A company that fits out delivery and patrol robots for campuses and housing estates needs a four-wheeled sidewalk robot. It carries parcels by day and patrols by night. The company adapts each robot to one customer's paths, radio cover and software, so its technicians must reach battery and electronics with ordinary hand tools.

The robot works among people, in rain. The load must stay dry and locked. The robot must have a stop button in reach, stop when its front touches somebody, hold on a slope without power, and still be pushable when its battery is dead.

Two things are given. The company's software is tied to one lidar, 86 mm across and 68 mm high, on three M4 screws on a 56 mm circle. Its depots have 42 V, 10 A chargers.

The maker is a small robot builder with general sheet-metal, machining, welding, plastics and printing equipment. It has the usual outside suppliers for castings, forgings, mouldings, extrusions, rubber, springs, coatings and circuit boards.

| Target | Value |
|---|---|
| Volume | 40 a year |
| Payload | 30 kg in at least 45 litres |
| Empty mass | at most 80 kg |
| Length, width, height | at most 950, 850, 1600 mm |
| Ground clearance, laden | at least 60 mm |
| Speed on the level | at least 6 km/h |
| Slope, laden | 10°, driving and parked |
| Turning circle, outside | at most 3.2 m |
| Running time | 4 h at 165 W average |
| Weather protection | IP44 |
| Lidar's view hidden | at most 5° |
| Patrol light | middle at least 1.2 m up; bears 20 N at its tip |
| Front, pushed against a post | bears 630 N |
| Build cost | at most €15,000, tools included over two years |

---

**Four wheels that have to turn**

I size at the limits: 80 kg and 30 kg of load make 110 kg, or 1079 N. A 10° slope pulls back with 187 N and rolling adds about 16 N. On wheels of 115 mm radius that is 203 × 0.115 / 4 = 5.8 N m each.

Skid steering would be the cheapest way to turn. With axles 510 mm apart and a track of 640, friction of 0.8 resists a turn on the spot with 0.8 × 1079 × 0.255 = 220 N m. Each wheel then needs 220 / (4 × 0.32) × 0.115 = 20 N m, over three times the climb, and scrubs its tyre. So the front wheels steer, 38° inside and 23° outside, which gives a circle of about 2.8 m.

One central motor would need a differential, jointed shafts and the low space I want for the battery. I put a gearless 36 V, 250 W motor in each hub: 6 N m rated, 18 peak. At 1000°/s it gives 2.0 m/s, or 7.2 km/h. The rotor runs on two 6203 bearings 48 mm apart. A side force of 250 N at the tyre's foot loads each with 250 × 115 / 48 = 600 N, far below the bearing's static rating. Each hub has a 12 N m spring-applied brake. Four hold 48 N m against the 21.5 that the slope asks. A key feeds them from a small reserve pack, so that a dead robot can be pushed.

The steering servo gives 14 N m rated and 20 peak. With the wheels free to roll, I estimate that turning them at a standstill takes about 8 N m. With the brakes on it takes about 20, so the brakes must lift first.

Rigid axles would leave one wheel in the air on broken paving. Trailing arms have few pieces, but 40 mm of bump on a 100 mm arm tips the kingpin by 24°. Double wishbones, 100 mm long and 70 apart, keep it upright. The spring has about 47 N/mm, but leans inward, which leaves about 10 at the wheel. Four fifths of the payload falls on the rear axle, 118 N a wheel, so the tail sinks about 12 mm of its 40.

Brackets, arms, uprights and knuckles are milled from 6061-T6. At 80 to 320 of a kind a year, casting or forging dies would eat into the cost aim. Milling asks for open pockets and corner radii, and the pivots are 8 mm shoulder screws in polymer bushes.

**A box below, a frame above**

The battery is the heaviest bought item, so it lies in a welded box of 1.9 mm steel, 175 mm above the ground. The box is 360 mm wide at the battery and 240 at the axles, which leaves the front tyres room to swing. A 4.76 mm rim gives the deck's screws enough thread. Doublers behind the suspension brackets lead the screws' pull into floor and rim.

A 3 mm aluminium deck closes the box and carries a frame of 19 mm square tube. The rear posts stand 125 mm outside the narrow end of the box. On the deck alone, about 160 N a post would bend it there to roughly 90 MPa, and at an assumed 3 g to 270, over its yield of about 190. So both posts stand on one outrigger, a 9.53 mm bar of 6061-T6 that lies across the box's rim. At 3 g it takes 480 N × 125 mm on a section of 696 mm³, or 86 MPa of the 240 it bears, and the thinner deck bends with it to under 30. All of this is laser-cut, folded or sawn, and needs no moulds or dies.

For the front I need a load path that leaves the plastic out. Rubber ledges and the nose give way onto a safety edge, which cuts the drives after 3 mm and is solid at 5. Behind it stands a rolled 25.4 × 2 mm tube on two struts 300 mm apart. Four wheels at peak torque push with 4 × 18 / 0.115 = 626 N. At mid-span that makes 47 N m on a section of 1355 mm³, or 35 MPa.

**Rain, and a hole in the top**

A side door would put its seal where water runs down, and parcels would lean on it. I load from above into a formed tub of about 50 litres, under a rear-opening lid. A hollow seal stands on the tub's flange, and a gutter under the lid's front seam leads water out to both sides.

An actuator between tub and shell moves the lid. Its clutch slips at 250 N, which on a lever of at least 73 mm is 18 N m, against an estimated 5 N m of lid weight. Its worm holds the lid at any angle.

Cost settles the skin. Injection moulds for shells 600 mm wide would cost more than several robots, and two years bring only 80. I vacuum-form 3 mm ABS. That asks for draft, one draw direction and trimmed edges, so the body divides at a belt line and a cross seam. The rear upper shell is too deep for one draw and comes in two bonded halves. The 2.5 mm belt gap takes up the tolerances under a sponge seal. Small awkward pieces, such as apron, sensor pods and wheel covers, are sintered in nylon.

The lidar stands 31 mm above the roof, over stop button and hinges. A light pole on the roof, 100 mm behind the lidar, would hide 9°. On the right side, 325 mm from the lidar, the 15.9 mm tube hides 2.8°.

**Power, leads and hands**

Four hours at 165 W take 660 Wh. A 36 V, 25 Ah pack holds 900 and suits the 42 V chargers. I buy motors, brakes, dampers, servo, latch, controllers, computer and sensors.

Each motor lead runs through the hollow axle, and at the front it passes the kingpin, where steering bends it least. It ends in a plug under the box, so that a wheel comes off with its lead. Cables between box and body use split glands, which let them through with their plugs on.

Assembly runs upward: welded box, four corners, steering, controllers and battery, then the deck with its frame. Nose, white shells, roof, bulkhead, tub and lid follow, and tail, skirts and pole come last. For service, six screws free the tub, which lifts straight out. The electronics then face the technician on the bulkhead, and eight more screws open the battery hatch. The battery's own four screws are reached from below. I accept that, because it is charged in place and the branch fuses have a separate lid at the back.

**What holds, and what I still doubt**

- Volume: met, since these processes suit 40 a year.
- Payload: the room is met with about 50 litres. Carrying 30 kg isn't fully shown. The outrigger bears it with 86 MPa at an assumed 3 g, but the welded tubes under the tub, which are softer at their seams, must still be worked out for strength and fatigue; what broken paving really asks is to be tested.
- Mass: open until the first robot is weighed. My estimate of 76 kg, 2 kg of it cables, leaves only 4 kg.
- Size: met with 844 × 717 × 1440 mm, and about 780 wide at full lock.
- Ground clearance: met standing laden, which is how it is measured, with 115 − 46 = 69 mm under the kingpin screws. At full bump the suspension brackets come down to 87 − 40 = 47 mm, and may touch a raised slab. If they do on broken paving, the bump travel must be shortened.
- Speed: met with 7.2 km/h.
- Slope: met parked at the full 110 kg, with 21.5 of 48 N m. Driving takes 5.8 of 6 N m, which is a thin margin on a guessed rolling drag. The 18 N m peak covers short climbs; how long the motors can climb without overheating must be measured.
- Turning circle: met with 2.8 m.
- Running time: met on capacity, if the average draw is 165 W.
- IP44: met in its first figure at the drains, else to be tested. Bare, the 5 mm drains in the lower shells would pass a 1 mm wire, so steel mesh with 0.8 mm openings is bonded over each. The deck's 4.5 mm vent slots are open from below, and only a soft filter mat lies behind them; if the wire pierces it, they need the same mesh. The water figure is to be tested.
- Lidar's view: met with 2.8° on the level while the lid is shut. Beams that point steeply down meet the roof, and the open lid hides the rear.
- Light: its middle is met at 1.32 m. 20 N at the tip bends the tube to 69 MPa, which 7075 bears easily; the bonded joints, and the shell and nylon block that hold the mount, are to be tested.
- 630 N at the front: the bar bears it, but the path through posts and deck is to be tested. Between the bar's ends, about 210 mm from the middle, and the front wheels, a post meets only rubber and plastic, so the bar must be longer.
- Stopping on contact: missed at the corners, at the front wheels and at full speed, else to be tested. The safety edge reaches only about 210 mm to each side, so the nose's round corners aren't sensed; edge and bar must go on round them. The front wheels stand 717 / 2 − 303 = 55 mm outside the nose, where no edge reaches. The front is made for slow nudges and not for a crash at full speed. Down 10° the brakes leave 48 / 0.115 − 187 = 230 N, which stops 110 kg from 2 m/s in 0.96 m. So a sensor must see people and their feet from farther off, over the 780 mm that the wheels take at full lock, and trip the brakes; its type and cost have to be worked out.
- Dead robot: the reserve pack lifts the brakes, to be tested.
- Stop button: met, on the roof about 0.89 m above the ground.
- Dry and locked load: the latch's worm holds without power; prising and rain are to be tested.
- Lidar and charger: met, with three M4 screws on a 56 mm circle and a 42 V, 10 A socket.
- Access: met with hand tools, once the tub is out. The motor controllers lie under the deck beside the battery, which must come out before them.
- Cost: not costed. Bought parts, working hours and tools must be added up against the €15,000. Formed skins, sheet metal, sawn tube and milled suspension pieces serve it by avoiding dear tools.

Two compromises remain. The tie rods are longer than the wishbones, so toe changes by about 1° at the ends of the travel. The four small cameras are bedded in silicone, which must be cut to change one.

The longer edge and bar and the new sensor aren't in the model that follows. Besides the tests above, three things hold up its release:

1. Work out edge, bar and sensor, and try them on a dummy.
2. Work out the welded frame, then drive 30 kg over broken paving.
3. Cost the robot.

design.py (build123d, millimetres) builds the pieces and their assembly, and ends with product, the parts list, where each made piece names the folder of its shop programs. Its other words: bodies: what moves as one, the first standing still; joins: how the copies of a body hold; joints: a tree, each at 0 in the pose drawn; stops: copies that meet at the end of a range; loops: pins that close a linkage; rolls: how it runs on the floor; springs: their two ends; cables: drawn only; order: each copy with the way it comes from, and how far; show: about six seconds of the product at work; along: threaded on before the wire is fixed; bends: pressed aside as the other moves; carries: the load of its use; yearly: how many are made in a year; spec: the ratings, loads, sizes and flows of such a product; drives: what moves each axis; tools: tool points with their payload. Part 1 of 5:

FILE: design.py
"""Four-wheeled sidewalk delivery and patrol robot: hub motors, double wishbones, front steering, lidded cargo bay."""
import functools
import math

from build123d import *


# ---------------------------------------------------------------- axes; +x is forward, +y the robot's left
WHEELBASE, TRACK = 510, 640
TYRE_R, TYRE_W = 115, 64
FRONT, REAR, LEFT, RIGHT = 1, -1, 1, -1
SIDES = (LEFT, RIGHT)
CORNERS = [(FRONT, LEFT), (FRONT, RIGHT), (REAR, LEFT), (REAR, RIGHT)]
AXLE_X, WHEEL_Y = WHEELBASE / 2, TRACK / 2
ARM_L, DROOP, PIVOT_SPAN = 100, 8, 70
OUTER_Y, OUTER_Z = 237, 84  # lower outer pivot
INNER_Y = OUTER_Y - ARM_L * math.cos(math.radians(DROOP))
INNER_Z = OUTER_Z + ARM_L * math.sin(math.radians(DROOP))
WHEEL_TRAVEL = (-12, 40)  # droop and bump from the unladen ride height
KINGPIN_Y = 264
STEER_ARM, CRANK_R, CRANK_SPLAY, CRANK_TURN = 85, 90, 30, 33  # Ackermann steering: at full lock 38 degrees inside and 23 outside
SERVO_X = AXLE_X - 10
LID_TURN, CLAW_TURN = 90, 16

# ---------------------------------------------------------------- stock and fasteners
THIN, THICK, RIM_T, PLATE = 1.9, 3.04, 4.76, 9.53  # sheet gauges
BEND_R = 2  # inside radius in thin sheet
TUBE, TUBE_WALL = 19.05, 1.5
WALL = 3  # formed and laser-cut plastics
BOND = 0.15  # glue line on curved faces
LEAD_IN, BEVEL = 0.5, 1  # chamfers on bores, and on what goes into a fork
EDGE_BREAK = 0.3  # on the cut edges of chassis box, deck and skirts that a hand meets
PITCH = {3: 0.5, 4: 0.7, 5: 0.8, 6: 1, 8: 1.25, 12: 1, 16: 1.5, 32: 1.5}
CLEAR = {3: 3.4, 4: 4.5, 5: 5.5, 6: 6.6, 8: 9}
HEAD_CLEAR = {4: 8.5, 5: 10.5, 6: 11}
CLINCH = {4: (5.4, 7.9, 2)}  # shank, body, height
RIVET_NUT_D, RIVET_NUT_L = 6, 10  # M4 blind rivet nuts
PIN_D, BUSH_D, BUSH_L, BUSH_FLANGE = 8, 10, 10, 1  # ISO 7379 shoulder screws in flanged polymer bushes
PIVOT_OUT, DAMPER_SHOULDER, PIVOT_THREAD = 12, 25, 11
PIVOT_SOCKET, KINGPIN_SOCKET = 8, 4  # how deep a shoulder sits in its bore, so that the thread's neck isn't bent
TAP_DEPTH = 13

# ---------------------------------------------------------------- skin
SEAM_X, SEAM_GAP = 95, 1
HALF_W = 303
TAPER = 1.2  # the sides narrow from the seam toward both ends, as draft
CROWN = 1000  # radius of nose and tail in plan
CORNER_R = {FRONT: 95, REAR: 80}
FLOOR_Z, BELT_Z, EAVES_Z, ROOF_Z = 302, 425, 807, 872
BELT_GAP = 2.5  # takes up the tolerances of frame and trimmed edges; the belt seal fills it
BELT_SEAL_H, BELT_SEAL_T, BELT_SEAL_LAP = 4, 3, 9  # a sponge T: its stem is squeezed by 38% in the gap, and its bar laps behind both shells
SEAM_SEAL_W, SEAM_SEAL_T, SEAM_SEAL_STEM = 20, 2, 1.6  # a smaller T between the lower shells, squeezed as much
LIP_Z, LIP_IN, TUCK_Z = 816, 7, (775, 808)  # the white shells roll in under the eaves and end in an upright lip, which roof and lid lap
BELT_REACH = {FRONT: 311, REAR: 521}  # from the seam to the tip
LEAN = {FRONT: (42, 41), REAR: (20, 0)}  # how far the tip would fall back up to the lip: straight part, bowed part
WAIST_DEPTH, WAIST_Z, WAIST_RAMP = 12, (478, 708), 34
WAIST_FADE = {FRONT: 20, REAR: 0}  # a tighter corner runs the recess out
LOWER_REACH, LOWER_HALF_W, LOWER_EDGE_R = {FRONT: 291, REAR: 482}, 295, 10
OPENING_X, OPENING_Y, OPENING_R = 328, 226, 30  # in the lower shell's floor
ROOF_REACH, ROOF_CORNER_R, ROOF_EDGE_R = {FRONT: 229, REAR: 502}, {FRONT: 98, REAR: 88}, 70
MOUND_L, MOUND_W, MOUND_R, MOUND_Z, MOUND_DRAFT, MOUND_EDGE_R, MOUND_FOOT_R = 120, 144, 45, 903, 20, 8, 10
LIDAR_X, LIDAR_D, LIDAR_WINDOW_H, LIDAR_CAP_H = 220, 86, 56, 12
LIDAR_BOLT_R, LIDAR_CABLE_D = 28, 16
STOP_AT, STOP_HOLE = (220, 168), 22.5
AERIAL_AT = (210, -150)  # under the plastic roof, clear of the bridge
VISOR_W, VISOR_H, VISOR_Z, VISOR_LAP, VISOR_BACK_X, TRIM_W = 540, 76, 689, 14, 275, 2.5
WINDOW_W, WINDOW_H, WINDOW_R, WINDOW_Z, PANE_LAP, PANE_T = 160, 34, 7, 693, 10, 2
CAMERA_Y, CAMERA_D = 248, 16
POCKET_X, POCKET_L, POCKET_H, POCKET_DEPTH, POCKET_R = -100, 322, 29, 28, 9.5
POCKET_WALL, POCKET_ROOF, POCKET_LAP = 3, 6, 9
GRILLE_X, GRILLE_Z, GRILLE_PITCH, GRILLE_HOLE = 181, 374, 8.5, 3.5
LEDGE_Y, LEDGE_X, LEDGE_Z, LEDGE_H, LEDGE_R = (85, 238), 418, 400, 25, 28
LEDGE_SCREW_Y = (125, 190)
LEDGE_INSERT, LEDGE_THREAD_L = [(8, 0), (8, 1.5), (3.5, 1.5), (3.5, 9)], 8  # radius and z
NOSE_FIT = 0.05  # ledges and pods stand off the nose by its paint
POD_Y, POD_Z, POD_X, POD_D, SONAR_D = 157, 347, 395, 36, 20
LAMP_D, STRIP_W, STRIP_L, STRIP_Z = 20, 40, 320, 595
PANEL_HOLE = 22.5
REAR_SPOTS = [(200, 660, LAMP_D), (157, 540, SONAR_D), (100, VISOR_Z, CAMERA_D), (60, 600, PANEL_HOLE)]  # y, z and hole of lamp, ultrasonic sensor, camera and key
SKIRT_Y, SKIRT_Z, SKIRT_X, SKIRT_RAKE, SKIRT_FLANGE = 260, 212, (-322, 34), 40, 30
SKIRT_SECTION = [(SKIRT_Y - SKIRT_FLANGE, FLOOR_Z), (SKIRT_Y, FLOOR_Z), (SKIRT_Y, SKIRT_Z)]
ARCH_W, ARCH_Z = 116, 258
APRON_X, APRON_HALF_W, APRON_Z, APRON_R, APRON_BACK_X, APRON_CORNER_R = 362, 188, 205, 30, 310, 42
APRON_SLOT_AT, APRON_SLOT = (341, 178, 268), (58, 9)  # an upright vent in each corner
POLE_X, POLE_Y, POLE_D, POLE_WALL = 162, -320, 15.875, 1.5
MOUNT_Z, MOUNT_D, MOUNT_L, MOUNT_SCREW_X = 622, 52, 45, 16
SOCKET_D, SOCKET_Z, SOCKET_FLOOR, SOCKET_SCREW_Z = 20, (634, 667), 4, 657
COLLAR_Z, COLLAR_D, COLLAR_SPIGOT, POLE_TIP_Z = (1198, 1226), 20, 12, 1440
DIFFUSER_D, DIFFUSER_WALL, TIP_CAP_H, LED_D = 22.2, 2, 3, 10
HINGE_Y, HINGE_L, HINGE_LEAF, HINGE_T, HINGE_KNUCKLE_R = 177, 80, {FRONT: 44, REAR: 26}, 2, 4
# Nothing of a hinge can be undone from outside: its studs are nutted from within, and its pin is driven flush into a blind bore.
HINGE_STUD_X, HINGE_STUD_Y, HINGE_STUD_L, HINGE_PIN_D, HINGE_PIN_L = {FRONT: 36, REAR: 18}, 26, 16, 4, 76  # M5 studs
HINGE_Z = ROOF_Z + HINGE_KNUCKLE_R

# ---------------------------------------------------------------- chassis
BOX_Z, DECK_Z = 175, 305  # undersides
BOX_X, BOX_Y, BAY_X, BAY_Y = 320, 120, 190, 180
BOX_FLOOR = BOX_Z + THIN
RIM_Z, DECK_TOP = DECK_Z - RIM_T, DECK_Z + THICK
RIM_OUT, RIM_IN, BATTERY_ROOM = 3, 20, 8  # the rim is cut back so far round the battery
RIM_SCREWS = [(x, s * y) for x, y in ((-311, 60), (-150, 169), (0, 169), (135, 169), (311, 109)) for s in SIDES]
DECK_X, DECK_HALF_W, DECK_R = (-348, 354), 272, 80
HATCH_X, HATCH_W, HATCH_LAP = (-255, 120), 224, 16  # over battery, main fuse and contactor
HATCH_SCREWS = [(x, s * y) for s in SIDES for x, y in ((HATCH_X[0] - HATCH_LAP / 2, 60), (HATCH_X[1] + HATCH_LAP / 2, 102), (-140, (HATCH_W + HATCH_LAP) / 2), (0, (HATCH_W + HATCH_LAP) / 2))]
GASKET_T, HATCH_Z = 2, DECK_TOP + 1.4  # sponge, squeezed by 30%
DRAINS, DRAIN_D = {FRONT: [(367, s * 50) for s in SIDES], REAR: [(x, s * y) for x, y in ((-362, 120), (80, 279)) for s in SIDES]}, 5  # at both ends, and under the gutter
BOX_DRAINS, BOX_DRAIN_D = [(e * 304, 0) for e in (FRONT, REAR)], 10
DRAIN_MESH_D, DRAIN_MESH_T = 9, 0.5  # over the shells' drains; clear of the seam seal
GLANDS, GLAND_D, GLAND_H, GLAND_WAYS = [(165, s * 70) for s in SIDES], 32, 18, (-5, 5)  # M32 x 1.5, split, each for two cables
FAN_AT, FAN_SIZE, FAN_PITCH, VENT_AT = (265, -180), 60, 50, (-228, 170)
FAN_SCREWS = [(FAN_AT[0] + s * FAN_PITCH / 2, FAN_AT[1] + s * FAN_PITCH / 2) for s in SIDES]
SKIRT_SCREW_X, SKIRT_SCREW_Y = (-245, -110, 12), 242
SKIRT_SCREWS = [(x, s * SKIRT_SCREW_Y) for s in SIDES for x in SKIRT_SCREW_X]
APRON_SCREWS = [(340, y) for y in (-150, -50, 50, 150)]
NOSE_SCREWS = [(x, s * SKIRT_SCREW_Y) for s in SIDES for x in (118, 270)]
MOTOR_SOCKETS, MOTOR_SOCKET_D, MOTOR_SOCKET_H, PLUG_L = [(e * AXLE_X, s * 84) for e, s in CORNERS], 16, 12, 29  # M16 x 1.5

# ---------------------------------------------------------------- upper frame and cargo bay
POST_X, POST_Y = {FRONT: POLE_X, REAR: -290}, 248
RAIL_TOP, TAIL_X, BRIDGE_BEAM_X = 803, -340, 112
FOOT_L, FOOT_Y, FOOT_SCREW_X, FOOT_SCREW_Y = 48, (198, 264), 13, 210
FOOT_HOLES = [(d * FOOT_SCREW_X, FOOT_SCREW_Y - POST_Y) for d in (1, -1)]
FOOT_SCREWS = [(POST_X[e] + d * FOOT_SCREW_X, s * FOOT_SCREW_Y) for e, s in CORNERS for d in (1, -1)]
OUTRIGGER_X, OUTRIGGER_R, HATCH_NOTCH = (-320, -266), 20, (8, 270)  # the rear posts' common foot, held by the two rearmost rim screws
POST_FOOT = DECK_TOP + PLATE
POST_L, BEAM_L = RAIL_TOP - TUBE - POST_FOOT, 2 * POST_Y - TUBE
RAIL_L, BEARER_L, BEARER_Y = POST_X[FRONT] - TAIL_X + TUBE, POST_X[FRONT] - POST_X[REAR] - TUBE, 150
BLOCK_W, BLOCK_H, BLOCK_SCREW_Z, POLE_CABLE_D, CABLE_GROOVE = {FRONT: 50, REAR: 36}, 160, 66, 12, 14
SIDE_RAIL_Y, SIDE_RAIL_Z, SIDE_RAIL_L = POST_Y + TUBE, 437.5, POST_X[FRONT] - POST_X[REAR] + TUBE
SEAM_SCREW_X, SEAM_SPINE_W, SEAM_LAP = 69, 14, 12  # the seam rails tie the rear shells to the frame, and lap behind the front shell
GUTTER_X, GUTTER_H, GUTTER_L = (78, 112), 21, 568
BRIDGE_X, BRIDGE_HALF_W, BRIDGE_TONGUE, BRIDGE_R = (103, 174), 222, (258, 40), 4
BULKHEAD_X, BULKHEAD_W, BULKHEAD_SCREW_Y = POST_X[FRONT] - TUBE / 2, 460, (-200, 0, 200)
CAMERA_ARM_X, CAMERA_ARM_TOP = (POST_X[FRONT] + TUBE / 2, 322), 675
TUB_X, TUB_W, TUB_R, TUB_FLOOR, TUB_DRAFT = (-325, 16), 450, 40, 440, 3  # with its flange it ends 3 behind the open lid, and lifts straight out
SEAL_OUT, SEAL_W, SEAL_H = 15, 8, 12
BAY_IN = LIP_IN + WALL + 3  # the tub's flange and the lid's liner end so far inside the eaves
FLANGE_X, FLANGE_W, TUB_EDGE_R = (SEAM_X - ROOF_REACH[REAR] + BAY_IN, TUB_X[1] + SEAL_OUT + 1), 2 * (HALF_W - BAY_IN), 6
TUB_SCREWS, SILL_SCREWS = ([(x, s * POST_Y) for x in row for s in SIDES] for row in ((-260, -130, 0), (50,)))
SILL_X, SILL_W, SILL_LIP = (FLANGE_X[1] + 1, 93), FLANGE_W - 4, 11
TUB_TOP = RAIL_TOP + WALL
TUB_RIB_X, TUB_RIB_L = (-215, -95), 2 * BEARER_Y + 2 * TUBE
TUB_RIB_Z = TUB_FLOOR - WALL - TUBE / 2
BEARER_Z = TUB_RIB_Z - TUBE
BULKHEAD_Z = (BEARER_Z, CAMERA_ARM_TOP - TUBE / 2)  # its two beams
# A bump goes from the rubber ledges through the nose and a safety edge into a bar, whose struts stand in line with the tub's bearers.
BUMPER_X, BUMPER_R, BUMPER_ARC, BUMPER_TUBE, BUMPER_WALL = 391.3, 976, 25, 25.4, 2  # its tip, and its centre line's radius and angle
BUMPER_CENTRE, BUMPER_EDGE_W, BUMPER_EDGE_H = BUMPER_X - BUMPER_TUBE / 2 - BUMPER_R, 10, 8
STRUT_X, STRUT_MITRE = POST_X[FRONT] + TUBE / 2, math.degrees(math.asin(BEARER_Y / (BUMPER_R - BUMPER_TUBE / 2)))
STRUT_L = round(BUMPER_CENTRE + BEARER_Y / math.tan(math.radians(STRUT_MITRE)) - STRUT_X - 0.05, 1)
LINER_Z, WALL_X, RIB_X, RIB_SLOT_X = 816, 88, -300, (-241, -151, -61)
ROOF_WALL_X, EDGE_W, EDGE_H = 99, 10, 10  # the sensing edge between the two end walls is squeezed by 2
HINGE_BLOCK_L, HINGE_BLOCK_T, NUT_WAY_D, STRIKER_L, STRIKER_W = 22, 5, 16, 30, 32
CLAW_X, CLAW_Z, CLAW_W, STRIKER_Z, STRIKER_D = -364, 781, 6, 828, 6
CLAW_FLAT, CLAW_TIP, CLAW_RAMP = 2.5, 11, 15  # the ramp runs between these reaches behind the pin, at this angle
LATCH_SCREW_Y, LATCH_SLOT = 24, (-377, -341, 14)  # the slot, which passes the claw open or shut: from x, to x, width
# The lid's actuator stands on the right side rail, between tub and shell. It is pinned at both ends, pushes and pulls, holds the lid at any angle, and its stroke's end is the open stop.
# Its clutch slips at 250 N, so that a hand moves an unlatched lid with 60 N at most; it pulls the lid shut with 40 N, which is 17 N at the lid's edge.
RAM_Y, RAM_REACH, RAM_EYE_W, RAM_PIN_D, RAM_PIN_L = -271, 16, 10, 6, 24
CLEVIS_W, CLEVIS_BASE, CLEVIS_SCREW_X, CLEVIS_R, CLEVIS_EYE_D = 20, 5, 18, 9, RAM_PIN_D - 0.03  # reamed undersize: the pin is tight in the nylon, and the actuator turns on it
RAM_TOP, RAM_FOOT = (23, LINER_Z - RAM_REACH), (36, SIDE_RAIL_Z + TUBE / 2 + RAM_REACH)
RAM_SCREWS, RAM_LID_SCREWS = ([(x + e * CLEVIS_SCREW_X, -SIDE_RAIL_Y) for e in (FRONT, REAR)] for x, z in (RAM_FOOT, RAM_TOP))
RAM_NOTCH_X, SIDE_RIB_X = (-24, 52), -10

# ---------------------------------------------------------------- suspension and steering
PIVOT_W = 73.8  # bracket and uprights between the wishbones' legs; the bushes' flanges lie outside, under the screws' heads
ARM_GAP, ARM_W, ARM_T, WEB_Y, WEB_T, ARM_FILLET = 75, 95.6, 16, (28, 72), 8, 7
BRACKET_Z, BRACKET_BACK, BRACKET_FRONT, BRACKET_T, BAR_H = (87, 299), 112, 149, 10, 22
BRACKET_SCREW_X, BRACKET_SCREW_Z = (-25, 25), (186, 289)  # close to the box's floor and rim
BRACKET_SCREWS, BRACKET_CABLE_D = [(x, z) for z in BRACKET_SCREW_Z for x in BRACKET_SCREW_X], 20
DOUBLER_L, DOUBLER_T = 74, RIM_T
BRACKET_PIN_Z, BRACKET_PIN_D, CABLE_Z = 212, 5, 120
DAMPER_TOP, DAMPER_RISE = (140, 250), 100  # upper eye y, z; lower eye above the lower pivot
DAMPER_RUN = (DAMPER_TOP[0] - OUTER_Y, DAMPER_TOP[1] - OUTER_Z - DAMPER_RISE)
DAMPER_L = math.hypot(*DAMPER_RUN)
EYE_D, EYE_W, LUG_GAP, LUG_W, LUG_H = 14, 14, 14.4, 35.4, 18
SPRING_SEAT, SPRING_L, SPRING_FREE, SPRING_D, SPRING_WIRE, SPRING_COILS = 32, 67, 73, 39, 5.5, 5.25  # 47 N/mm, and 755 MPa at full bump
UPRIGHT_BACK, UPRIGHT_FACE, UPRIGHT_RECESS, SPINE_W, UPRIGHT_FILLET = -17, 8, -3, 44, 7  # from the outer pivots
AXLE_RISE, KINGPIN_OUT = TYRE_R - OUTER_Z, KINGPIN_Y - OUTER_Y
EAR_W, EAR_GAP, EAR_T = 24, 60, 10  # the upper bush's flange takes the wheel's load, and the kingpins' heads turn clear of the ears
EYE_WINDOW = (28, 24)  # the motor cable's way through the carrier
KNUCKLE_W, KNUCKLE_H, STEER_ARM_T, STEER_HOLE = 34, 57.8, 10, 8.2
KNUCKLE_BACK, HUB_FACE_Y, PILOT_D = 256, 274, 16
STEER_Y, STEER_ARM_W = (KNUCKLE_BACK + HUB_FACE_Y) / 2, HUB_FACE_Y - KNUCKLE_BACK
AXLE_SCREWS = [(e * 10.5, s * 11.5) for e, s in CORNERS]
BALL_W, BALL_D, ROD_END_L, ROD_THREAD_IN, ROD_D, ROD_THREAD_L = 16, 19.4, 36, 13, 9.525, 22  # M8 rod ends
CRANK_TOP, CRANK_HUB_R, CRANK_TIP_R = 161, 17, 10
CRANK_STOP_R, CRANK_STOP_TURN = 45, CRANK_TURN + 1.5  # hard stops
SERVO_FLANGE, SERVO_PILOT, SERVO_PCD, SERVO_SHAFT, KEY_W, KEY_OUT = 60, 50, 70, 14, 5, 2.3  # 60 mm servo flange, DIN 6885 keys
SERVO_SCREWS = [(SERVO_PCD / 2 * math.cos(math.radians(a)), SERVO_PCD / 2 * math.sin(math.radians(a))) for a in range(45, 360, 90)]
CRANK_PINS = [(-CRANK_R * math.cos(math.radians(CRANK_SPLAY)), s * CRANK_R * math.sin(math.radians(CRANK_SPLAY))) for s in SIDES]
INNER_BALLS = [Vector(SERVO_X + x, y, CRANK_TOP - PLATE - BALL_W / 2) for x, y in CRANK_PINS]
OUTER_BALLS = [Vector(AXLE_X - STEER_ARM, s * STEER_Y, TYRE_R + (STEER_ARM_T + BALL_W) / 2) for s in SIDES]
TIE_L = (OUTER_BALLS[0] - INNER_BALLS[0]).length  # longer than the wishbones: toe changes by 1 degree at either end of the travel
ROD_L = round(TIE_L - 2 * (ROD_END_L - ROD_THREAD_IN))

# ---------------------------------------------------------------- hub motor, z outward from the tyre's middle
RIM_D, FLANGE_D, BEAD, FLANGE_T = 168, 176, 18, 5
BORE_D, BEARING_D, BEARING_W, BOSS_D = 17, 40, 12, 52  # 6203-2RS
BEARING_OUT = BEAD + BEARING_W
ROTOR_D, ROTOR_W, MAGNETS, STATOR_D, STATOR_BORE, STACK, COILS = 152, 20, 30, 139, 104, 16, 27
MAGNET_W, TOOTH_W, SHOE_W, COIL_W = 12.5, 6, 13, 12.5
SEAL_D, COLLAR_OD, AXLE_BORE, SLEEVE_D, SLEEVE_L = 35, 24, 8.5, 10, 10  # DIN 3760 seal 24 x 35 x 6
AXLE_SHOULDER, AXLE_FLANGE_D, AXLE_FLANGE_T, AXLE_BORE_END = HUB_FACE_Y - WHEEL_Y, 44, 7.5, -8
AXLE_END, AXLE_NECK = AXLE_SHOULDER - 8, AXLE_SHOULDER + AXLE_FLANGE_T  # the cable leaves the axle at the kingpin, where steering bends it least
LEAD_Z, LEAD_D, LEAD_GROOVE, KEY_Z, KEY_L, KEY_DEPTH = -12, 8, 9.5, -10, 12, 3
# The standing inner rings slide on (g6) and are clamped. The inboard outer ring is pressed (N7) and locates the wheel; the outboard one (H7) finds its place and is bonded there.
AXLE_SLIP, HUB_PRESS, HUB_SLIP, BEARING_FLOAT = 0.015, 0.02, 0.02, 0.3
CARRIER_BACK, CARRIER_FLOOR, CUP_D = -10, -3, 96
MOTOR_SCREW_R, MOTOR_SCREWS = 80, 6
BRAKE_D, BRAKE_BORE, BRAKE_SCREW_R, BRAKE_HEX, BRAKE_DISC, BRAKE_GAP = 93.5, 58, 38, 46, (11, 14), 0.2
BRAKE_LEAD_D, BRAKE_LEAD_AT, ENCODER_SCREWS = 5, (-40, -3.5), [(-18, 31), (2, 36)]
SNAP_Z, SNAP_DEPTH, HUB_END = (27, 29.5), 0.8, 32
COVER_D, COVER_RING_D, COVER_FACE, COVER_T = 182, 122, 38.5, 2.5
TREADS = 32


def ring_of(radius, count, start=0):
    return [(radius * math.cos(math.radians(start + 360 * k / count)), radius * math.sin(math.radians(start + 360 * k / count))) for k in range(count)]


MOTOR_SCREW_AT, BRAKE_SCREW_AT = ring_of(MOTOR_SCREW_R, MOTOR_SCREWS), ring_of(BRAKE_SCREW_R, 3, 30)
LIDAR_SCREW_AT = ring_of(LIDAR_BOLT_R, 3)

# Turned pieces as (radius, z): the outside, then the inside, both with z rising.
c, AXLE_SEAT, HUB_SEAT, SLIP_SEAT, SPIGOT_R = LEAD_IN, (BORE_D - AXLE_SLIP) / 2, (BEARING_D - HUB_PRESS) / 2, (BEARING_D + HUB_SLIP) / 2, PILOT_D / 2 - 0.02
AXLE_OUT = [(SPIGOT_R - c, AXLE_END), (SPIGOT_R, AXLE_END + c), (SPIGOT_R, AXLE_SHOULDER), (AXLE_FLANGE_D / 2 - c, AXLE_SHOULDER), (AXLE_FLANGE_D / 2, AXLE_SHOULDER + c),
            (AXLE_FLANGE_D / 2, AXLE_NECK - c), (AXLE_FLANGE_D / 2 - c, AXLE_NECK), (COLLAR_OD / 2, AXLE_NECK), (COLLAR_OD / 2, -BEARING_OUT - c),
            (COLLAR_OD / 2 - c, -BEARING_OUT), (AXLE_SEAT, -BEARING_OUT), (AXLE_SEAT, BEARING_OUT - 2 * c), (BORE_D / 2 - c, BEARING_OUT - c)]
SHELL_OUT = [(RIM_D / 2 - 1, -BEAD), (RIM_D / 2, 1 - BEAD), (RIM_D / 2, BEAD), (FLANGE_D / 2, BEAD), (FLANGE_D / 2, BEAD + FLANGE_T), (46, BEAD + FLANGE_T), (42, SNAP_Z[0]),
             (BOSS_D / 2 - SNAP_DEPTH, SNAP_Z[0]), (BOSS_D / 2 - SNAP_DEPTH, SNAP_Z[1]), (BOSS_D / 2, SNAP_Z[1]), (BOSS_D / 2, HUB_END - 1), (BOSS_D / 2 - 1, HUB_END)]
SHELL_IN = [(ROTOR_D / 2 + c, -BEAD), (ROTOR_D / 2, c - BEAD), (ROTOR_D / 2, ROTOR_W / 2), (SLIP_SEAT + c, ROTOR_W / 2),
            (SLIP_SEAT, ROTOR_W / 2 + c), (SLIP_SEAT, BEARING_OUT + BEARING_FLOAT), (SEAL_D / 2, BEARING_OUT + BEARING_FLOAT), (SEAL_D / 2, HUB_END)]
SIDE_END = -BEARING_OUT - 7
SIDE_OUT = [(BOSS_D / 2 - 1, SIDE_END), (BOSS_D / 2, SIDE_END + 1), (BOSS_D / 2, -28), (48, -28), (53, -BEAD - FLANGE_T), (FLANGE_D / 2, -BEAD - FLANGE_T), (FLANGE_D / 2, -BEAD),
            (ROTOR_D / 2 - 0.025, -BEAD), (ROTOR_D / 2 - 0.025, 3 - c - BEAD), (ROTOR_D / 2 - c, 3 - BEAD)]
SIDE_IN = [(SEAL_D / 2 + c, SIDE_END), (SEAL_D / 2, SIDE_END + c), (SEAL_D / 2, -BEARING_OUT), (HUB_SEAT, -BEARING_OUT), (HUB_SEAT, -BEAD - c), (BEARING_D / 2 + c, -BEAD), (72, -BEAD), (72, 3 - BEAD)]
CARRIER_OUT = [(12, -BEAD), (12, 1 - BEAD), (15, 1 - BEAD), (15, CARRIER_BACK), (STATOR_BORE / 2 + 2, CARRIER_BACK), (STATOR_BORE / 2 + 2, -STACK / 2), (STATOR_BORE / 2 - 0.025, -STACK / 2),
               (STATOR_BORE / 2 - 0.025, STACK / 2 - c), (STATOR_BORE / 2 - c, STACK / 2)]
CARRIER_IN = [(BORE_D / 2 + c, -BEAD), (BORE_D / 2 + 0.02, c - BEAD), (BORE_D / 2 + 0.02, CARRIER_FLOOR), (CUP_D / 2, CARRIER_FLOOR), (CUP_D / 2, STACK / 2)]
SPACER_OUT, SPACER_IN = [(11, CARRIER_FLOOR), (11, BEAD)], [(8.6, CARRIER_FLOOR), (8.6, BEAD)]
ROD_OUT = [(3.2, 0), (4, 0.8), (4, ROD_THREAD_L), (ROD_D / 2, ROD_THREAD_L + 1), (ROD_D / 2, ROD_L - ROD_THREAD_L - 1), (4, ROD_L - ROD_THREAD_L), (4, ROD_L - 0.8), (3.2, ROD_L)]
MOUNT_OUT = [(MOUNT_D / 2 - c, 0), (MOUNT_D / 2, c), (MOUNT_D / 2, MOUNT_L - 3), (MOUNT_D / 2 - 3, MOUNT_L)]
SOCKET_L, COLLAR_L = SOCKET_Z[1] - SOCKET_Z[0], COLLAR_Z[1] - COLLAR_Z[0]
POLE_SEAT_R, DIFFUSER_SEAT_R = POLE_D / 2 + 0.06, DIFFUSER_D / 2 - DIFFUSER_WALL - 0.05
SOCKET_OUT = [(SOCKET_D / 2 - c, 0), (SOCKET_D / 2 - 0.025, c), (SOCKET_D / 2 - 0.025, SOCKET_L - c), (SOCKET_D / 2 - c, SOCKET_L)]
SOCKET_IN = [(5, 0), (5, SOCKET_FLOOR), (POLE_SEAT_R, SOCKET_FLOOR), (POLE_SEAT_R, SOCKET_L - c), (POLE_SEAT_R + c, SOCKET_L)]
COLLAR_OUT = [(COLLAR_D / 2 - c, 0), (COLLAR_D / 2, c), (COLLAR_D / 2, COLLAR_L), (DIFFUSER_SEAT_R, COLLAR_L), (DIFFUSER_SEAT_R, COLLAR_L + COLLAR_SPIGOT - c), (DIFFUSER_SEAT_R - c, COLLAR_L + COLLAR_SPIGOT)]
COLLAR_SEAT = 22
COLLAR_IN = [(POLE_SEAT_R + c, 0), (POLE_SEAT_R, c), (POLE_SEAT_R, COLLAR_SEAT), (LED_D / 2, COLLAR_SEAT), (LED_D / 2, COLLAR_L + COLLAR_SPIGOT)]
TIP_OUT = [(DIFFUSER_SEAT_R - c, -6), (DIFFUSER_SEAT_R, c - 6), (DIFFUSER_SEAT_R, 0), (11, 0), (11, TIP_CAP_H - 1), (10, TIP_CAP_H)]
POLE_FOOT = SOCKET_Z[0] + SOCKET_FLOOR
POLE_L, DIFFUSER_L = COLLAR_Z[0] + COLLAR_SEAT - POLE_FOOT, POLE_TIP_Z - TIP_CAP_H - COLLAR_Z[1]

# ---------------------------------------------------------------- electrics
BATTERY, BATTERY_X, TERMINAL_Y, TERMINAL_Z, TERMINAL_L = (300, 200, 90), -36, (-38, 0, 38), 74, 8
BATTERY_HOLES = [(e * 130, s * 80) for e, s in CORNERS]
BATTERY_SCREWS = [(BATTERY_X + x, y) for x, y in BATTERY_HOLES]
# Bought boxes: size, and the tapped M4 holes in the base. Those in the chassis box stand on its floor.
UNITS = {"driver": ((120, 44, 62), [(-45, 0), (45, 0)]), "diode": ((26, 56, 16), [(0, -20), (0, 20)]), "fuse": ((26, 56, 28), [(0, -20), (0, 20)]), "contactor": ((44, 60, 50), [(0, -24), (0, 24)]),
         "computer": ((180, 130, 58), [(x, y) for x in (-75, 75) for y in (-50, 50)]), "router": ((110, 70, 28), [(-42, 0), (42, 0)]), "converter": ((90, 64, 32), [(-36, 0), (36, 0)]),
         "reserve": ((100, 60, 34), [(-40, 0), (40, 0)]), "stereo": ((36, 172, 30), [(0, -30), (0, 30)])}
FLOOR_UNITS = [("driver", (e * 82, s * 136)) for e, s in CORNERS] + [("fuse", (-222, -55)), ("contactor", (-236, 10)), ("diode", (-278, 36))]
WALL_UNITS = [("computer", (0, 488)), ("router", (0, 615)), ("converter", (170, 456)), ("converter", (170, 534)), ("reserve", (170, 612))]  # to the right and up on the bulkhead
FLOOR_SCREWS = [(x + a, y + b) for kind, (x, y) in FLOOR_UNITS for a, b in UNITS[kind][1]]
WALL_SCREWS = [(y + a, z + b) for kind, (y, z) in WALL_UNITS for a, b in UNITS[kind][1]]
STEREO_X = 310
BOARD_AT, BOARD_SIZE, BOARD_T, BOARD_INSET, STANDOFF_D, STANDOFF_L = (-170, 535), (110, 150), 1.6, 5, 4.2, 10
BOARD_HOLES = [(s * (BOARD_SIZE[0] / 2 - BOARD_INSET), k * (BOARD_SIZE[1] / 2 - BOARD_INSET)) for s in SIDES for k in (-1, 0, 1)]
PLUG_ROWS = (("supply", "reserve", "fan", "bumper", "right sonar", "left sonar", "computer", "pole", "edge", "stop"),
             ("drives", "contactor", "lid", "latch", "right lamp", "left lamp", "rear right sonar", "rear left sonar", "key"))
PLUGS = {name: (x, pitch * k - 60) for x, pitch, row in zip((-38, 38), (13, 15), PLUG_ROWS) for k, name in enumerate(row)}
SWITCH_AT, CHARGE_AT, FUSE_BOX_AT = (-88, 255), (88, 255), (0, 252)  # y, z on the rear plate
FUSE_LID, FUSE_BOX_DEPTH, FUSE_BOX_HOLES = (84, 50), 20, [(e * 49, s * 25) for e, s in CORNERS]

UP = (Align.CENTER, Align.CENTER, Align.MIN)
DOWN = (Align.CENTER, Align.CENTER, Align.MAX)
CUT = Mode.SUBTRACT


# ================================================================ sketches and bodies that several pieces share
def half_section(outside, inside=()):
    """The section of a turned piece, to be revolved about Z."""
    points = [*outside, *inside[::-1]] if inside else [(0, outside[0][1]), *outside, (0, outside[-1][1])]
    return Face(Wire.make_polygon([(r, 0, z) for r, z in points]))


def bent(points, t, r):
    """The section of bent sheet: one face follows the points, the metal lies to their right."""
    p = [Vector(*q) for q in points]
    ways = [(b - a).normalized() for a, b in zip(p, p[1:])]
    rights = [Vector(w.Y, -w.X) for w in ways]
    back = [p[0] + rights[0] * t, *(q + (a + b) * (t / (1 + a.dot(b))) for q, a, b in zip(p[1:], rights, rights[1:])), p[-1] + rights[-1] * t]
    with BuildSketch() as section:
        with BuildLine():
            Polyline(*p, *back[::-1], close=True)
        make_face()
        for k in range(1, len(p) - 1):
            inner, outer = (p[k], back[k]) if ways[k - 1].cross(ways[k]).Z > 0 else (back[k], p[k])
            fillet(section.vertices().sort_by_distance(inner)[0], r)
            fillet(section.vertices().sort_by_distance(outer)[0], r + t)
    return section.sketch


def ease(t):
    t = min(max(t, 0), 1)
    return t * t * (3 - 2 * t)


def plan(z, end, reach, half, r, crown):
    """The outline of the front or rear half at height z: crowned end, round corners, sides that run 30 past the seam."""
    t = math.radians(TAPER)
    a = math.asin((half * math.cos(t) - r - (reach - crown) * math.sin(t)) / (crown - r)) - t
    s0, y0 = reach - crown + (crown - r) * math.cos(a), (crown - r) * math.sin(a)
    side = [(s0 + r * math.cos(b), y0 + r * math.sin(b)) for b in (a, (a + math.pi / 2 - t) / 2, math.pi / 2 - t)] + [(-30, half + 30 * math.tan(t))]
    left, right = ([Vector(SEAM_X + end * s, way * y, z) for s, y in side] for way in SIDES)
    arc, line = Edge.make_three_point_arc, Edge.make_line
    return Wire([arc(right[0], (SEAM_X + end * reach, 0, z), left[0]), arc(*left[:3]), line(left[2], left[3]), line(left[3], right[3]), line(right[3], right[2]), arc(*right[2::-1])])


def white_row(end, z):
    """Reach, half width and corner radius of the white shells at height z."""
    t, tuck = (z - BELT_Z) / (LIP_Z - BELT_Z), ease((z - TUCK_Z[0]) / (TUCK_Z[1] - TUCK_Z[0]))
    waist = ease((z - WAIST_Z[0]) / WAIST_RAMP) - ease((z - WAIST_Z[1]) / WAIST_RAMP)
    wall = BELT_REACH[end] - LEAN[end][0] * t - LEAN[end][1] * t * t, HALF_W - WAIST_DEPTH * waist, CORNER_R[end] - WAIST_FADE[end] * waist
    return [v + (eaves - LIP_IN - v) * tuck for v, eaves in zip(wall, (ROOF_REACH[end], HALF_W, ROOF_CORNER_R[end]))]


def eaves_plan(end, inset, z=0):
    """The face that lies inset inside the edge of roof or lid."""
    return Face(plan(z, end, ROOF_REACH[end] - inset, HALF_W - inset, ROOF_CORNER_R[end] - inset, CROWN - inset))


def white_sections(end, inset, low=395, high=846):
    wires = []
    for z in range(low, high + 1, 11):
        reach, half, r = white_row(end, z)
        lean = [inset * math.hypot(1, (b - a) / 2) for a, b in zip(white_row(end, z - 1), white_row(end, z + 1))]
        wires.append(plan(z, end, reach - lean[0], half - lean[1], r - inset, CROWN - inset))
    return wires


@functools.cache
def white_body(end, inset=0, *heights):
    """Half of the white body, inset under its outer face."""
    return Solid.make_loft(white_sections(end, inset, *heights))


def visor_body(inset):
    return white_body(FRONT, inset, 604, 769)


def lower_row(end, z, inset):
    """Reach and half width of the lower shells at height z."""
    slopes = [(BELT_REACH[end] - 1 - LOWER_REACH[end]) / (BELT_Z - FLOOR_Z), (HALF_W - 1 - LOWER_HALF_W) / (BELT_Z - FLOOR_Z)]
    return [v + k * (z - FLOOR_Z) - inset * math.hypot(1, k) for v, k in zip((LOWER_REACH[end], LOWER_HALF_W), slopes)]


def lower_section(end, z, inset):
    return plan(z, end, *lower_row(end, z, inset), CORNER_R[end] - inset, CROWN - inset)


@functools.cache
def lower_body(end, inset=0):
    """Half of the black lower body: a drafted tray with a round bottom edge."""
    tray = Solid.make_loft([lower_section(end, z + inset, inset) for z in (FLOOR_Z, BELT_Z + 25)], ruled=True)
    return tray.fillet(LOWER_EDGE_R - inset, tray.edges().group_by(Axis.Z)[0].sort_by(lambda e: end * e.center().X)[1:])


@functools.cache
def roof_body(end, inset=0):
    """Half of the roof: a flat top with a full round edge, and a drafted skirt under the eaves."""
    r, wires = ROOF_EDGE_R - inset, []
    for k in range(-3, 13):
        a, below = math.radians(4 + 7.1 * max(k, 0)), math.radians(7.1) * r * max(-k, 0)
        d = ROOF_EDGE_R - r * math.cos(a) - below * math.sin(a)
        z = ROOF_Z - ROOF_EDGE_R + (r if k == 12 else r * math.sin(a) - below * math.cos(a))
        wires.append(plan(z, end, ROOF_REACH[end] - d, HALF_W - d, ROOF_CORNER_R[end] - d, CROWN - d))
    return Solid.make_loft(wires)


@functools.cache
def mound_body(inset=0):
    """The lidar's base on the roof."""
    shrink = inset * math.tan(math.radians(45 - MOUND_DRAFT / 2))
    depth, flare = 72, 72 * math.tan(math.radians(MOUND_DRAFT))
    with BuildPart() as mound:
        for z, grow in ((MOUND_Z - inset - depth, flare - shrink), (MOUND_Z - inset, -shrink)):
            with BuildSketch(Plane.XY.offset(z)):
                with Locations((LIDAR_X, 0)):
                    RectangleRounded(MOUND_L + 2 * grow, MOUND_W + 2 * grow, MOUND_R + grow)
        loft(ruled=True)
        fillet(mound.edges().group_by(Axis.Z)[-1], MOUND_EDGE_R - inset)
    return mound.part


@functools.cache
def tub_body(out=0):
    """The cargo room under the land that shapes the flange, or with out the tub's outside."""
    top, grow = TUB_TOP - out, out * math.tan(math.radians(45 - TUB_DRAFT / 2))
    flare = (top - TUB_FLOOR + out) * math.tan(math.radians(TUB_DRAFT))
    with BuildPart() as tub:
        with BuildSketch(Plane.XY.offset(top)):
            with Locations((sum(TUB_X) / 2, 0)):
                RectangleRounded(TUB_X[1] - TUB_X[0] + 2 * grow, TUB_W + 2 * grow, TUB_R + grow)
        extrude(amount=TUB_FLOOR - out - top, taper=TUB_DRAFT)
        fillet(tub.edges().group_by(Axis.Z)[0], TUB_R - flare - 4 + out)
        with BuildSketch(Plane.XY.offset(top)):
            with Locations((sum(FLANGE_X) / 2, 0)):
                RectangleRounded(FLANGE_X[1] - FLANGE_X[0] + 30, FLANGE_W + 30, 20)
        extrude(amount=8 + out, taper=-10)
        fillet(tub.faces().filter_by(Plane.XY).sort_by(Axis.Z)[1].inner_wires()[0].edges(), TUB_EDGE_R - out)
    return tub.part


def on_skin(body, start, way):
    """Where a line from outside meets a body: Z is the outward normal, X is level."""
    point, normal = min(body.find_intersection_points(Axis(start, way)), key=lambda hit: (hit[0] - Vector(start)).length)
    normal = normal if normal.dot(Vector(way)) < 0 else -normal
    return Plane(point, Vector(0, 0, 1).cross(normal), normal).location


@functools.cache
def visor_camera_seats():
    return [on_skin(visor_body(WALL + BOND), (500, s * CAMERA_Y, VISOR_Z), (-1, 0, 0)) for s in SIDES]


@functools.cache
def rear_seats(side):
    return [on_skin(white_body(REAR), (-500, side * y, z), (1, 0, 0)) for y, z, d in REAR_SPOTS]


@functools.cache
def strip_seat():
    return on_skin(white_body(REAR, WALL), (-500, STRIP_W / 2, STRIP_Z), (1, 0, 0)).position


@functools.cache
def ledge_seats(side):
    return [on_skin(lower_body(FRONT, WALL), (500, side * y, LEDGE_Z), (-1, 0, 0)) for y in LEDGE_SCREW_Y]


def ledge_insert_seats(side):
    return [at * Pos(0, 0, WALL + NOSE_FIT) for at in ledge_seats(side)]


@functools.cache
def speaker_seat():
    return on_skin(lower_body(FRONT, WALL), (GRILLE_X, -400, GRILLE_Z), (0, 1, 0))


@functools.cache
def pocket_seat(side):
    """On the inner face of the lower shell, level with the pocket's bottom."""
    return on_skin(lower_body(REAR, WALL), (POCKET_X, side * 400, BELT_Z - POCKET_H), (0, -side, 0))


GRILLE_AT = [(0, 0), *ring_of(GRILLE_PITCH, 6), *ring_of(2 * GRILLE_PITCH, 12)]
MOUNT_Y = HALF_W - WAIST_DEPTH - (POLE_X - SEAM_X) * math.tan(math.radians(TAPER))
MOUNT_SEAT = Pos(POLE_X, -MOUNT_Y, MOUNT_Z) * Rot(0, 0, TAPER) * Rot(90, 0, 0)
SOCKET_OFF = -POLE_Y - MOUNT_Y
POLE_AXIS = (MOUNT_SEAT * Pos(0, 0, SOCKET_OFF)).position
MOUNT_HOLES = [(-MOUNT_SCREW_X, 0), (MOUNT_SCREW_X, 0)]
HINGE_STUDS = {end: [(SEAM_X + end * HINGE_STUD_X[end], s * HINGE_Y + d * HINGE_STUD_Y) for s in SIDES for d in (1, -1)] for end in (FRONT, REAR)}


def half_of(end, low, high, gap=SEAM_GAP):
    """The room on one side of the seam, between two heights."""
    x = SEAM_X + end * gap / 2
    return Solid.make_box(600, 800, high - low, Plane((min(x, x + end * 600), -400, low)))


# ================================================================ shells: vacuum-formed, trimmed and painted
def visor_outline(inset=0):
    with BuildSketch(Plane.YZ.offset(VISOR_BACK_X)) as outline:
        with Locations((0, VISOR_Z)):
            SlotOverall(VISOR_W - 2 * inset, VISOR_H - 2 * inset)
    return outline.sketch


def make_front_shell():
    with BuildPart() as shell:
        add(white_body(FRONT))
        add(white_body(FRONT, WALL), mode=CUT)
        add(half_of(FRONT, BELT_Z + BELT_GAP, LIP_Z), mode=Mode.INTERSECT)
        extrude(visor_outline(), amount=200, mode=CUT)
        with Locations(MOUNT_SEAT):
            Cylinder(POLE_CABLE_D / 2, 4 * WALL, mode=CUT)
            with Locations(*MOUNT_HOLES):
                Cylinder(CLEAR[5] / 2, 4 * WALL, mode=CUT)
    return shell.part


def make_left_shell():
    """The rear shell is too deep for one draw: two halves, bonded at the back over a strip."""
    with BuildPart() as shell:
        add(white_body(REAR))
        add(white_body(REAR, WALL), mode=CUT)
        add(half_of(REAR, BELT_Z + BELT_GAP, LIP_Z), mode=Mode.INTERSECT)
        split(bisect_by=Plane.XZ.offset(-SEAM_GAP / 4), keep=Keep.BOTTOM)
        for seat, (y, z, d) in zip(rear_seats(LEFT), REAR_SPOTS):
            with Locations(seat):
                Cylinder(d / 2, 4 * WALL, mode=CUT)
    return shell.part


def make_right_shell():
    with BuildPart() as shell:
        add(mirror(make_left_shell(), Plane.XZ, mode=Mode.PRIVATE))
    return shell.part


def make_joining_strip():
    with BuildPart() as strip:
        with BuildSketch():
            RectangleRounded(STRIP_W, STRIP_L, 4)
        extrude(amount=WALL)
    return strip.part


def floor_opening():
    with BuildSketch() as opening:
        RectangleRounded(2 * OPENING_X, 2 * OPENING_Y, OPENING_R)
    return opening.sketch


def make_front_lower_shell():
    with BuildPart() as shell:
        add(lower_body(FRONT))
        add(lower_body(FRONT, WALL), mode=CUT)
        add(half_of(FRONT, FLOOR_Z - 1, BELT_Z), mode=Mode.INTERSECT)
        extrude(floor_opening(), amount=FLOOR_Z + 2 * WALL, mode=CUT)
        with Locations(*[(x, y, FLOOR_Z) for x, y in NOSE_SCREWS + APRON_SCREWS]):
            Cylinder(CLEAR[4] / 2, 4 * WALL, mode=CUT)
        with Locations(*[(x, y, FLOOR_Z) for x, y in DRAINS[FRONT]]):
            Cylinder(DRAIN_D / 2, 4 * WALL, mode=CUT)
        with Locations(speaker_seat()):
            with Locations(*GRILLE_AT):
                Cylinder(GRILLE_HOLE / 2, 4 * WALL, mode=CUT)
        with Locations(*ledge_seats(LEFT), *ledge_seats(RIGHT)):
            Cylinder(CLEAR[4] / 2, 4 * WALL, mode=CUT)
        with Locations(*[Pos(POD_X, s * POD_Y, POD_Z) * Rot(0, 90, 0) for s in SIDES]):
            Cylinder(SONAR_D / 2 + 0.5, 30, align=DOWN, mode=CUT)
    return shell.part


def make_rear_lower_shell():
    with BuildPart() as shell:
        add(lower_body(REAR))
        add(lower_body(REAR, WALL), mode=CUT)
        add(half_of(REAR, FLOOR_Z - 1, BELT_Z), mode=Mode.INTERSECT)
        extrude(floor_opening(), amount=FLOOR_Z + 2 * WALL, mode=CUT)
        with Locations(*[(x, y, FLOOR_Z) for x, y in SKIRT_SCREWS]):
            Cylinder(CLEAR[4] / 2, 4 * WALL, mode=CUT)
        with Locations(*[(x, y, FLOOR_Z) for x, y in DRAINS[REAR]]):
            Cylinder(DRAIN_D / 2, 4 * WALL, mode=CUT)
        with BuildSketch(Plane.XZ):  # side pockets
            with Locations((POCKET_X, BELT_Z)):
                RectangleRounded(POCKET_L, 2 * POCKET_H, POCKET_R)
        extrude(amount=400, both=True, mode=CUT)
    return shell.part


def roof_with_mound(inset=0):
    """The lidar's base blends into the roof."""
    with BuildPart() as roof:
        add(roof_body(FRONT, inset))
        add(mound_body(inset))
        foot = roof.edges().filter_by(lambda e: all(abs(v.Y) < MOUND_W and v.Z < ROOF_Z + 1 for v in e.vertices()) and e.center().Z > ROOF_Z - ROOF_EDGE_R / 2)
        fillet(foot.filter_by(lambda e: abs(e.center().X - LIDAR_X) < MOUND_L), MOUND_FOOT_R + inset)
    return roof.part


def make_roof():
    with BuildPart() as roof:
        add(roof_with_mound())
        add(roof_with_mound(WALL), mode=CUT)
        add(half_of(FRONT, EAVES_Z, MOUND_Z + 1), mode=Mode.INTERSECT)
        with Locations((LIDAR_X, 0, MOUND_Z)):
            Cylinder(LIDAR_CABLE_D / 2, 4 * WALL, mode=CUT)
            with Locations(*LIDAR_SCREW_AT):
                Cylinder(CLEAR[4] / 2, 4 * WALL, mode=CUT)
        with Locations((0, 0, ROOF_Z)):
            with Locations(STOP_AT):
                Cylinder(STOP_HOLE / 2, 4 * WALL, mode=CUT)
            with Locations(*HINGE_STUDS[FRONT]):
                Cylinder(CLEAR[5] / 2, 4 * WALL, mode=CUT)
    return roof.part


def make_lid():
    with BuildPart() as lid:
        add(roof_body(REAR))
        add(roof_body(REAR, WALL), mode=CUT)
        add(half_of(REAR, EAVES_Z, ROOF_Z + 1), mode=Mode.INTERSECT)
        with Locations(*[(x, y, ROOF_Z) for x, y in HINGE_STUDS[REAR]]):
            Cylinder(CLEAR[5] / 2, 4 * WALL, mode=CUT)
    return lid.part


VISOR_INSET, PANE_INSET = WALL + BOND, 2 * (WALL + BOND)


def window_outline():
    with BuildSketch(Plane.YZ.offset(VISOR_BACK_X)) as window:
        with Locations((0, WINDOW_Z)):
            RectangleRounded(WINDOW_W, WINDOW_H, WINDOW_R)
    return window.sketch


def make_visor():
    """Tinted sheet, bonded behind the opening in the front shell."""
    with BuildPart() as visor:
        add(visor_body(VISOR_INSET))
        add(visor_body(VISOR_INSET + WALL), mode=CUT)
        with Locations((VISOR_BACK_X + 100, 0, VISOR_Z)):
            Box(200, 700, VISOR_H + 2 * VISOR_LAP, mode=Mode.INTERSECT)
        extrude(window_outline(), amount=200, mode=CUT)
        with Locations(*visor_camera_seats()):
            Cylinder(CAMERA_D / 2, 4 * WALL, mode=CUT)
    return visor.part

def make_camera_pane():
    with BuildPart() as pane:
        add(visor_body(PANE_INSET))
        add(visor_body(PANE_INSET + PANE_T), mode=CUT)
        with Locations((VISOR_BACK_X + 100, 0, WINDOW_Z)):
            Box(200, WINDOW_W + 2 * PANE_LAP, WINDOW_H + 2 * PANE_LAP, mode=Mode.INTERSECT)
    return pane.part


def make_visor_trim():
    """Rubber edging that lines the visor's opening."""
    with BuildPart() as trim:
        add(visor_body(0))
        add(visor_body(WALL), mode=CUT)
        extrude(visor_outline(0.05) - visor_outline(TRIM_W), amount=200, mode=Mode.INTERSECT)
    return trim.part


def make_eaves_seal():
    """Between the front shell's lip and the roof, which squeezes it."""
    with BuildPart() as seal:
        with BuildSketch(Plane.XY.offset(EAVES_Z + 1)):
            add(eaves_plan(FRONT, LIP_IN - 4.5))
            add(eaves_plan(FRONT, LIP_IN), mode=CUT)
        extrude(amount=LIP_Z - EAVES_Z - 3, dir=(0, 0, 1))
        add(half_of(FRONT, EAVES_Z, LIP_Z), mode=Mode.INTERSECT)
    return seal.part


def belt_seal(end):
    """Stuck on a lower shell's edge. The white shell stands on its stem, and its bar rises behind that shell, so that water runs off outward."""
    def band(inset):
        upper = [white_sections(end, inset, z, z)[0] for z in (math.ceil(BELT_Z + BELT_GAP), BELT_Z + BELT_SEAL_LAP)]
        return Solid.make_loft([lower_section(end, BELT_Z - drop, inset) for drop in (BELT_SEAL_LAP, -1)] + upper, ruled=True)

    half = half_of(end, FLOOR_Z, LIP_Z, 0)
    with BuildPart() as seal:
        extrude(Face(lower_section(end, BELT_Z, 0)), amount=BELT_SEAL_H, dir=(0, 0, 1))
        add(band(WALL))
        add(band(WALL + BELT_SEAL_T), mode=CUT)
        add(half, mode=Mode.INTERSECT)
    return seal.part


def make_front_belt_seal():
    return belt_seal(FRONT)


def make_rear_belt_seal():
    """Along the side pockets its lower leg is cut off, and it lies in the rebate of their roofs."""
    with BuildPart() as seal:
        add(belt_seal(REAR))
        with Locations((POCKET_X, 0, BELT_Z)):
            Box(POCKET_L + 2 * POCKET_LAP, 2 * HALF_W, 2 * BELT_SEAL_LAP, align=DOWN, mode=CUT)
    return seal.part


def make_seam_seal():
    """Stuck on the nose's edge from the deck up to the belt seal: its stem fills the seam, and its bar laps behind both shells."""
    def section(inset, t):
        floor, top = FLOOR_Z + inset, BELT_Z - BELT_SEAL_LAP - 0.2
        return bent([*[(lower_row(FRONT, z, inset)[1], z) for z in (top, floor)], (DECK_HALF_W + 0.5, floor)], t, LOWER_EDGE_R - inset - t)

    with BuildPart() as seal:
        for inset, t, width in ((WALL, SEAM_SEAL_T, SEAM_SEAL_W), (0.5, WALL, SEAM_SEAL_STEM)):
            with BuildSketch(Plane.YZ):
                add(section(inset, t))
            extrude(amount=width / 2, both=True)
    return seal.part


def actuator_notch():
    """In the tub's flange and the sill, outside the seal."""
    with BuildSketch() as notch:
        with Locations((sum(RAM_NOTCH_X) / 2, -POST_Y - TUBE / 2 + 2)):
            RectangleRounded(RAM_NOTCH_X[1] - RAM_NOTCH_X[0], 80, 6, align=(Align.CENTER, Align.MAX))
    return notch.sketch


def flange_outline():
    with BuildSketch(Plane.XY.offset(RAIL_TOP)) as flange:
        with Locations((FLANGE_X[1], 0)):
            Rectangle(600, 700, align=(Align.MAX, Align.CENTER))
        add(eaves_plan(REAR, BAY_IN), mode=Mode.INTERSECT)
        with Locations((sum(LATCH_SLOT[:2]) / 2, 0)):
            RectangleRounded(LATCH_SLOT[1] - LATCH_SLOT[0], LATCH_SLOT[2], 6.5, mode=CUT)
        add(actuator_notch(), mode=CUT)
    return flange.sketch


def make_cargo_tub():
    with BuildPart() as tub:
        add(tub_body(WALL))
        add(tub_body(), mode=CUT)
        extrude(flange_outline(), amount=TUB_TOP, both=True, mode=Mode.INTERSECT)
        with Locations(*[(x, y, TUB_TOP) for x, y in TUB_SCREWS]):
            Cylinder(CLEAR[4] / 2, 4 * WALL, mode=CUT)
    return tub.part


# ================================================================ lid, inside: laser-cut ABS, solvent-bonded
CEILING_Z, LINER_TOP = ROOF_Z - WALL, LINER_Z + WALL


def make_lid_liner():
    with BuildPart() as liner:
        with BuildSketch():
            add(eaves_plan(REAR, BAY_IN))
            with Locations((WALL_X + WALL + 50, 0)):
                Rectangle(100, 700, mode=CUT)
            with Locations((sum(LATCH_SLOT[:2]) / 2 + 1.5, 0)):
                RectangleRounded(LATCH_SLOT[1] - LATCH_SLOT[0] + 3, LATCH_SLOT[2], 4, mode=CUT)
            with Locations(*HINGE_STUDS[REAR]):  # a socket reaches the hinges' nuts here, once the lid is open
                Circle(NUT_WAY_D / 2, mode=CUT)
            with Locations(*RAM_LID_SCREWS):
                Circle(CLEAR[4] / 2, mode=CUT)
        extrude(amount=WALL, dir=(0, 0, 1))
    return liner.part


def arch(inset):
    """The room under lid and roof at the seam, above the liner."""
    r = ROOF_EDGE_R - WALL - inset
    with BuildSketch() as outline:
        with Locations((0, ROOF_Z - ROOF_EDGE_R - LINER_TOP)):
            SlotOverall(2 * (HALF_W - WALL - 0.5 - inset), 2 * r)
        Rectangle(700, r, align=(Align.CENTER, Align.MIN), mode=Mode.INTERSECT)
    return outline.sketch


def make_end_wall():
    """Closes lid and roof at the seam."""
    with BuildPart() as wall:
        extrude(arch(0), amount=WALL)
    return wall.part


def make_sensing_edge():
    """On the roof's end wall, from eaves to eaves: it seals the seam, and a finger in the gap meets it before the roof's edge."""
    with BuildPart() as edge:
        extrude(arch(0.5) - arch(0.5 + EDGE_W), amount=-EDGE_H)
    return edge.part


def lid_rib(start, end):
    """Stands on the liner; its tail follows the lid's round edge."""
    height = CEILING_Z - LINER_TOP
    with BuildPart() as rib:
        with BuildSketch():
            with Locations((SEAM_X - ROOF_REACH[REAR] + WALL + 1.5, height)):
                RectangleRounded(600, 200, ROOF_EDGE_R - WALL, align=(Align.MIN, Align.MAX))
            with Locations((start, 0)):
                Rectangle(end - start, 2 * height, align=Align.MIN, mode=Mode.INTERSECT)
            with Locations(*[(x, height / 2) for x in RIB_SLOT_X]):
                SlotOverall(64, 26, mode=CUT)
        extrude(amount=WALL)
    return rib.part


def make_lid_rib():
    return lid_rib(RIB_X, SEAM_X - HINGE_STUD_X[REAR] - HINGE_BLOCK_L / 2)


def make_centre_rib():
    """Two of them hold the striker block between them."""
    return lid_rib(CLAW_X - STRIKER_L / 2, WALL_X)


# ================================================================ printed pieces
def make_side_rib():
    """Bonded to liner, end wall and the lid's skin over the actuator; takes two inserts for its clevis."""
    with BuildPart() as rib:
        with Locations((SIDE_RIB_X, RAM_Y, LINER_TOP)):
            Box(WALL_X - SIDE_RIB_X, CLEVIS_W, ROOF_Z - LINER_TOP, align=(Align.MIN, Align.CENTER, Align.MIN))
        add(roof_body(REAR, WALL + BOND), mode=Mode.INTERSECT)
        with Locations(*[(x, y, LINER_TOP) for x, y in RAM_LID_SCREWS]):
            Cylinder(2.5, 10, align=UP, mode=CUT)
    return rib.part


def make_hinge_block():
    """Bonded to lid, liner and end wall; the hinge's nuts lie under its top."""
    with BuildPart() as block:
        with BuildSketch():
            RectangleRounded(HINGE_BLOCK_L, 2 * HINGE_STUD_Y + HINGE_BLOCK_L, 4)
        extrude(amount=LINER_TOP - CEILING_Z)
        with Locations(*[Plane((0, d * HINGE_STUD_Y, LINER_TOP - CEILING_Z), z_dir=(0, 0, -1)) for d in (1, -1)]):
            CounterBoreHole(CLEAR[5] / 2, NUT_WAY_D / 2, CEILING_Z - LINER_TOP - HINGE_BLOCK_T)
    return block.part


def make_striker_block():
    with BuildPart() as block:
        Box(STRIKER_L, STRIKER_W, 2 * (STRIKER_Z - LINER_TOP) - 2, align=UP)
        with Locations((4, 0, 0)):
            Box(32, LATCH_SLOT[2], 40, mode=CUT)
        with Locations(Pos(0, 0, STRIKER_Z - LINER_TOP) * Rot(90, 0, 0)):
            Cylinder(STRIKER_D / 2 + 0.05, 70, mode=CUT)
    return block.part
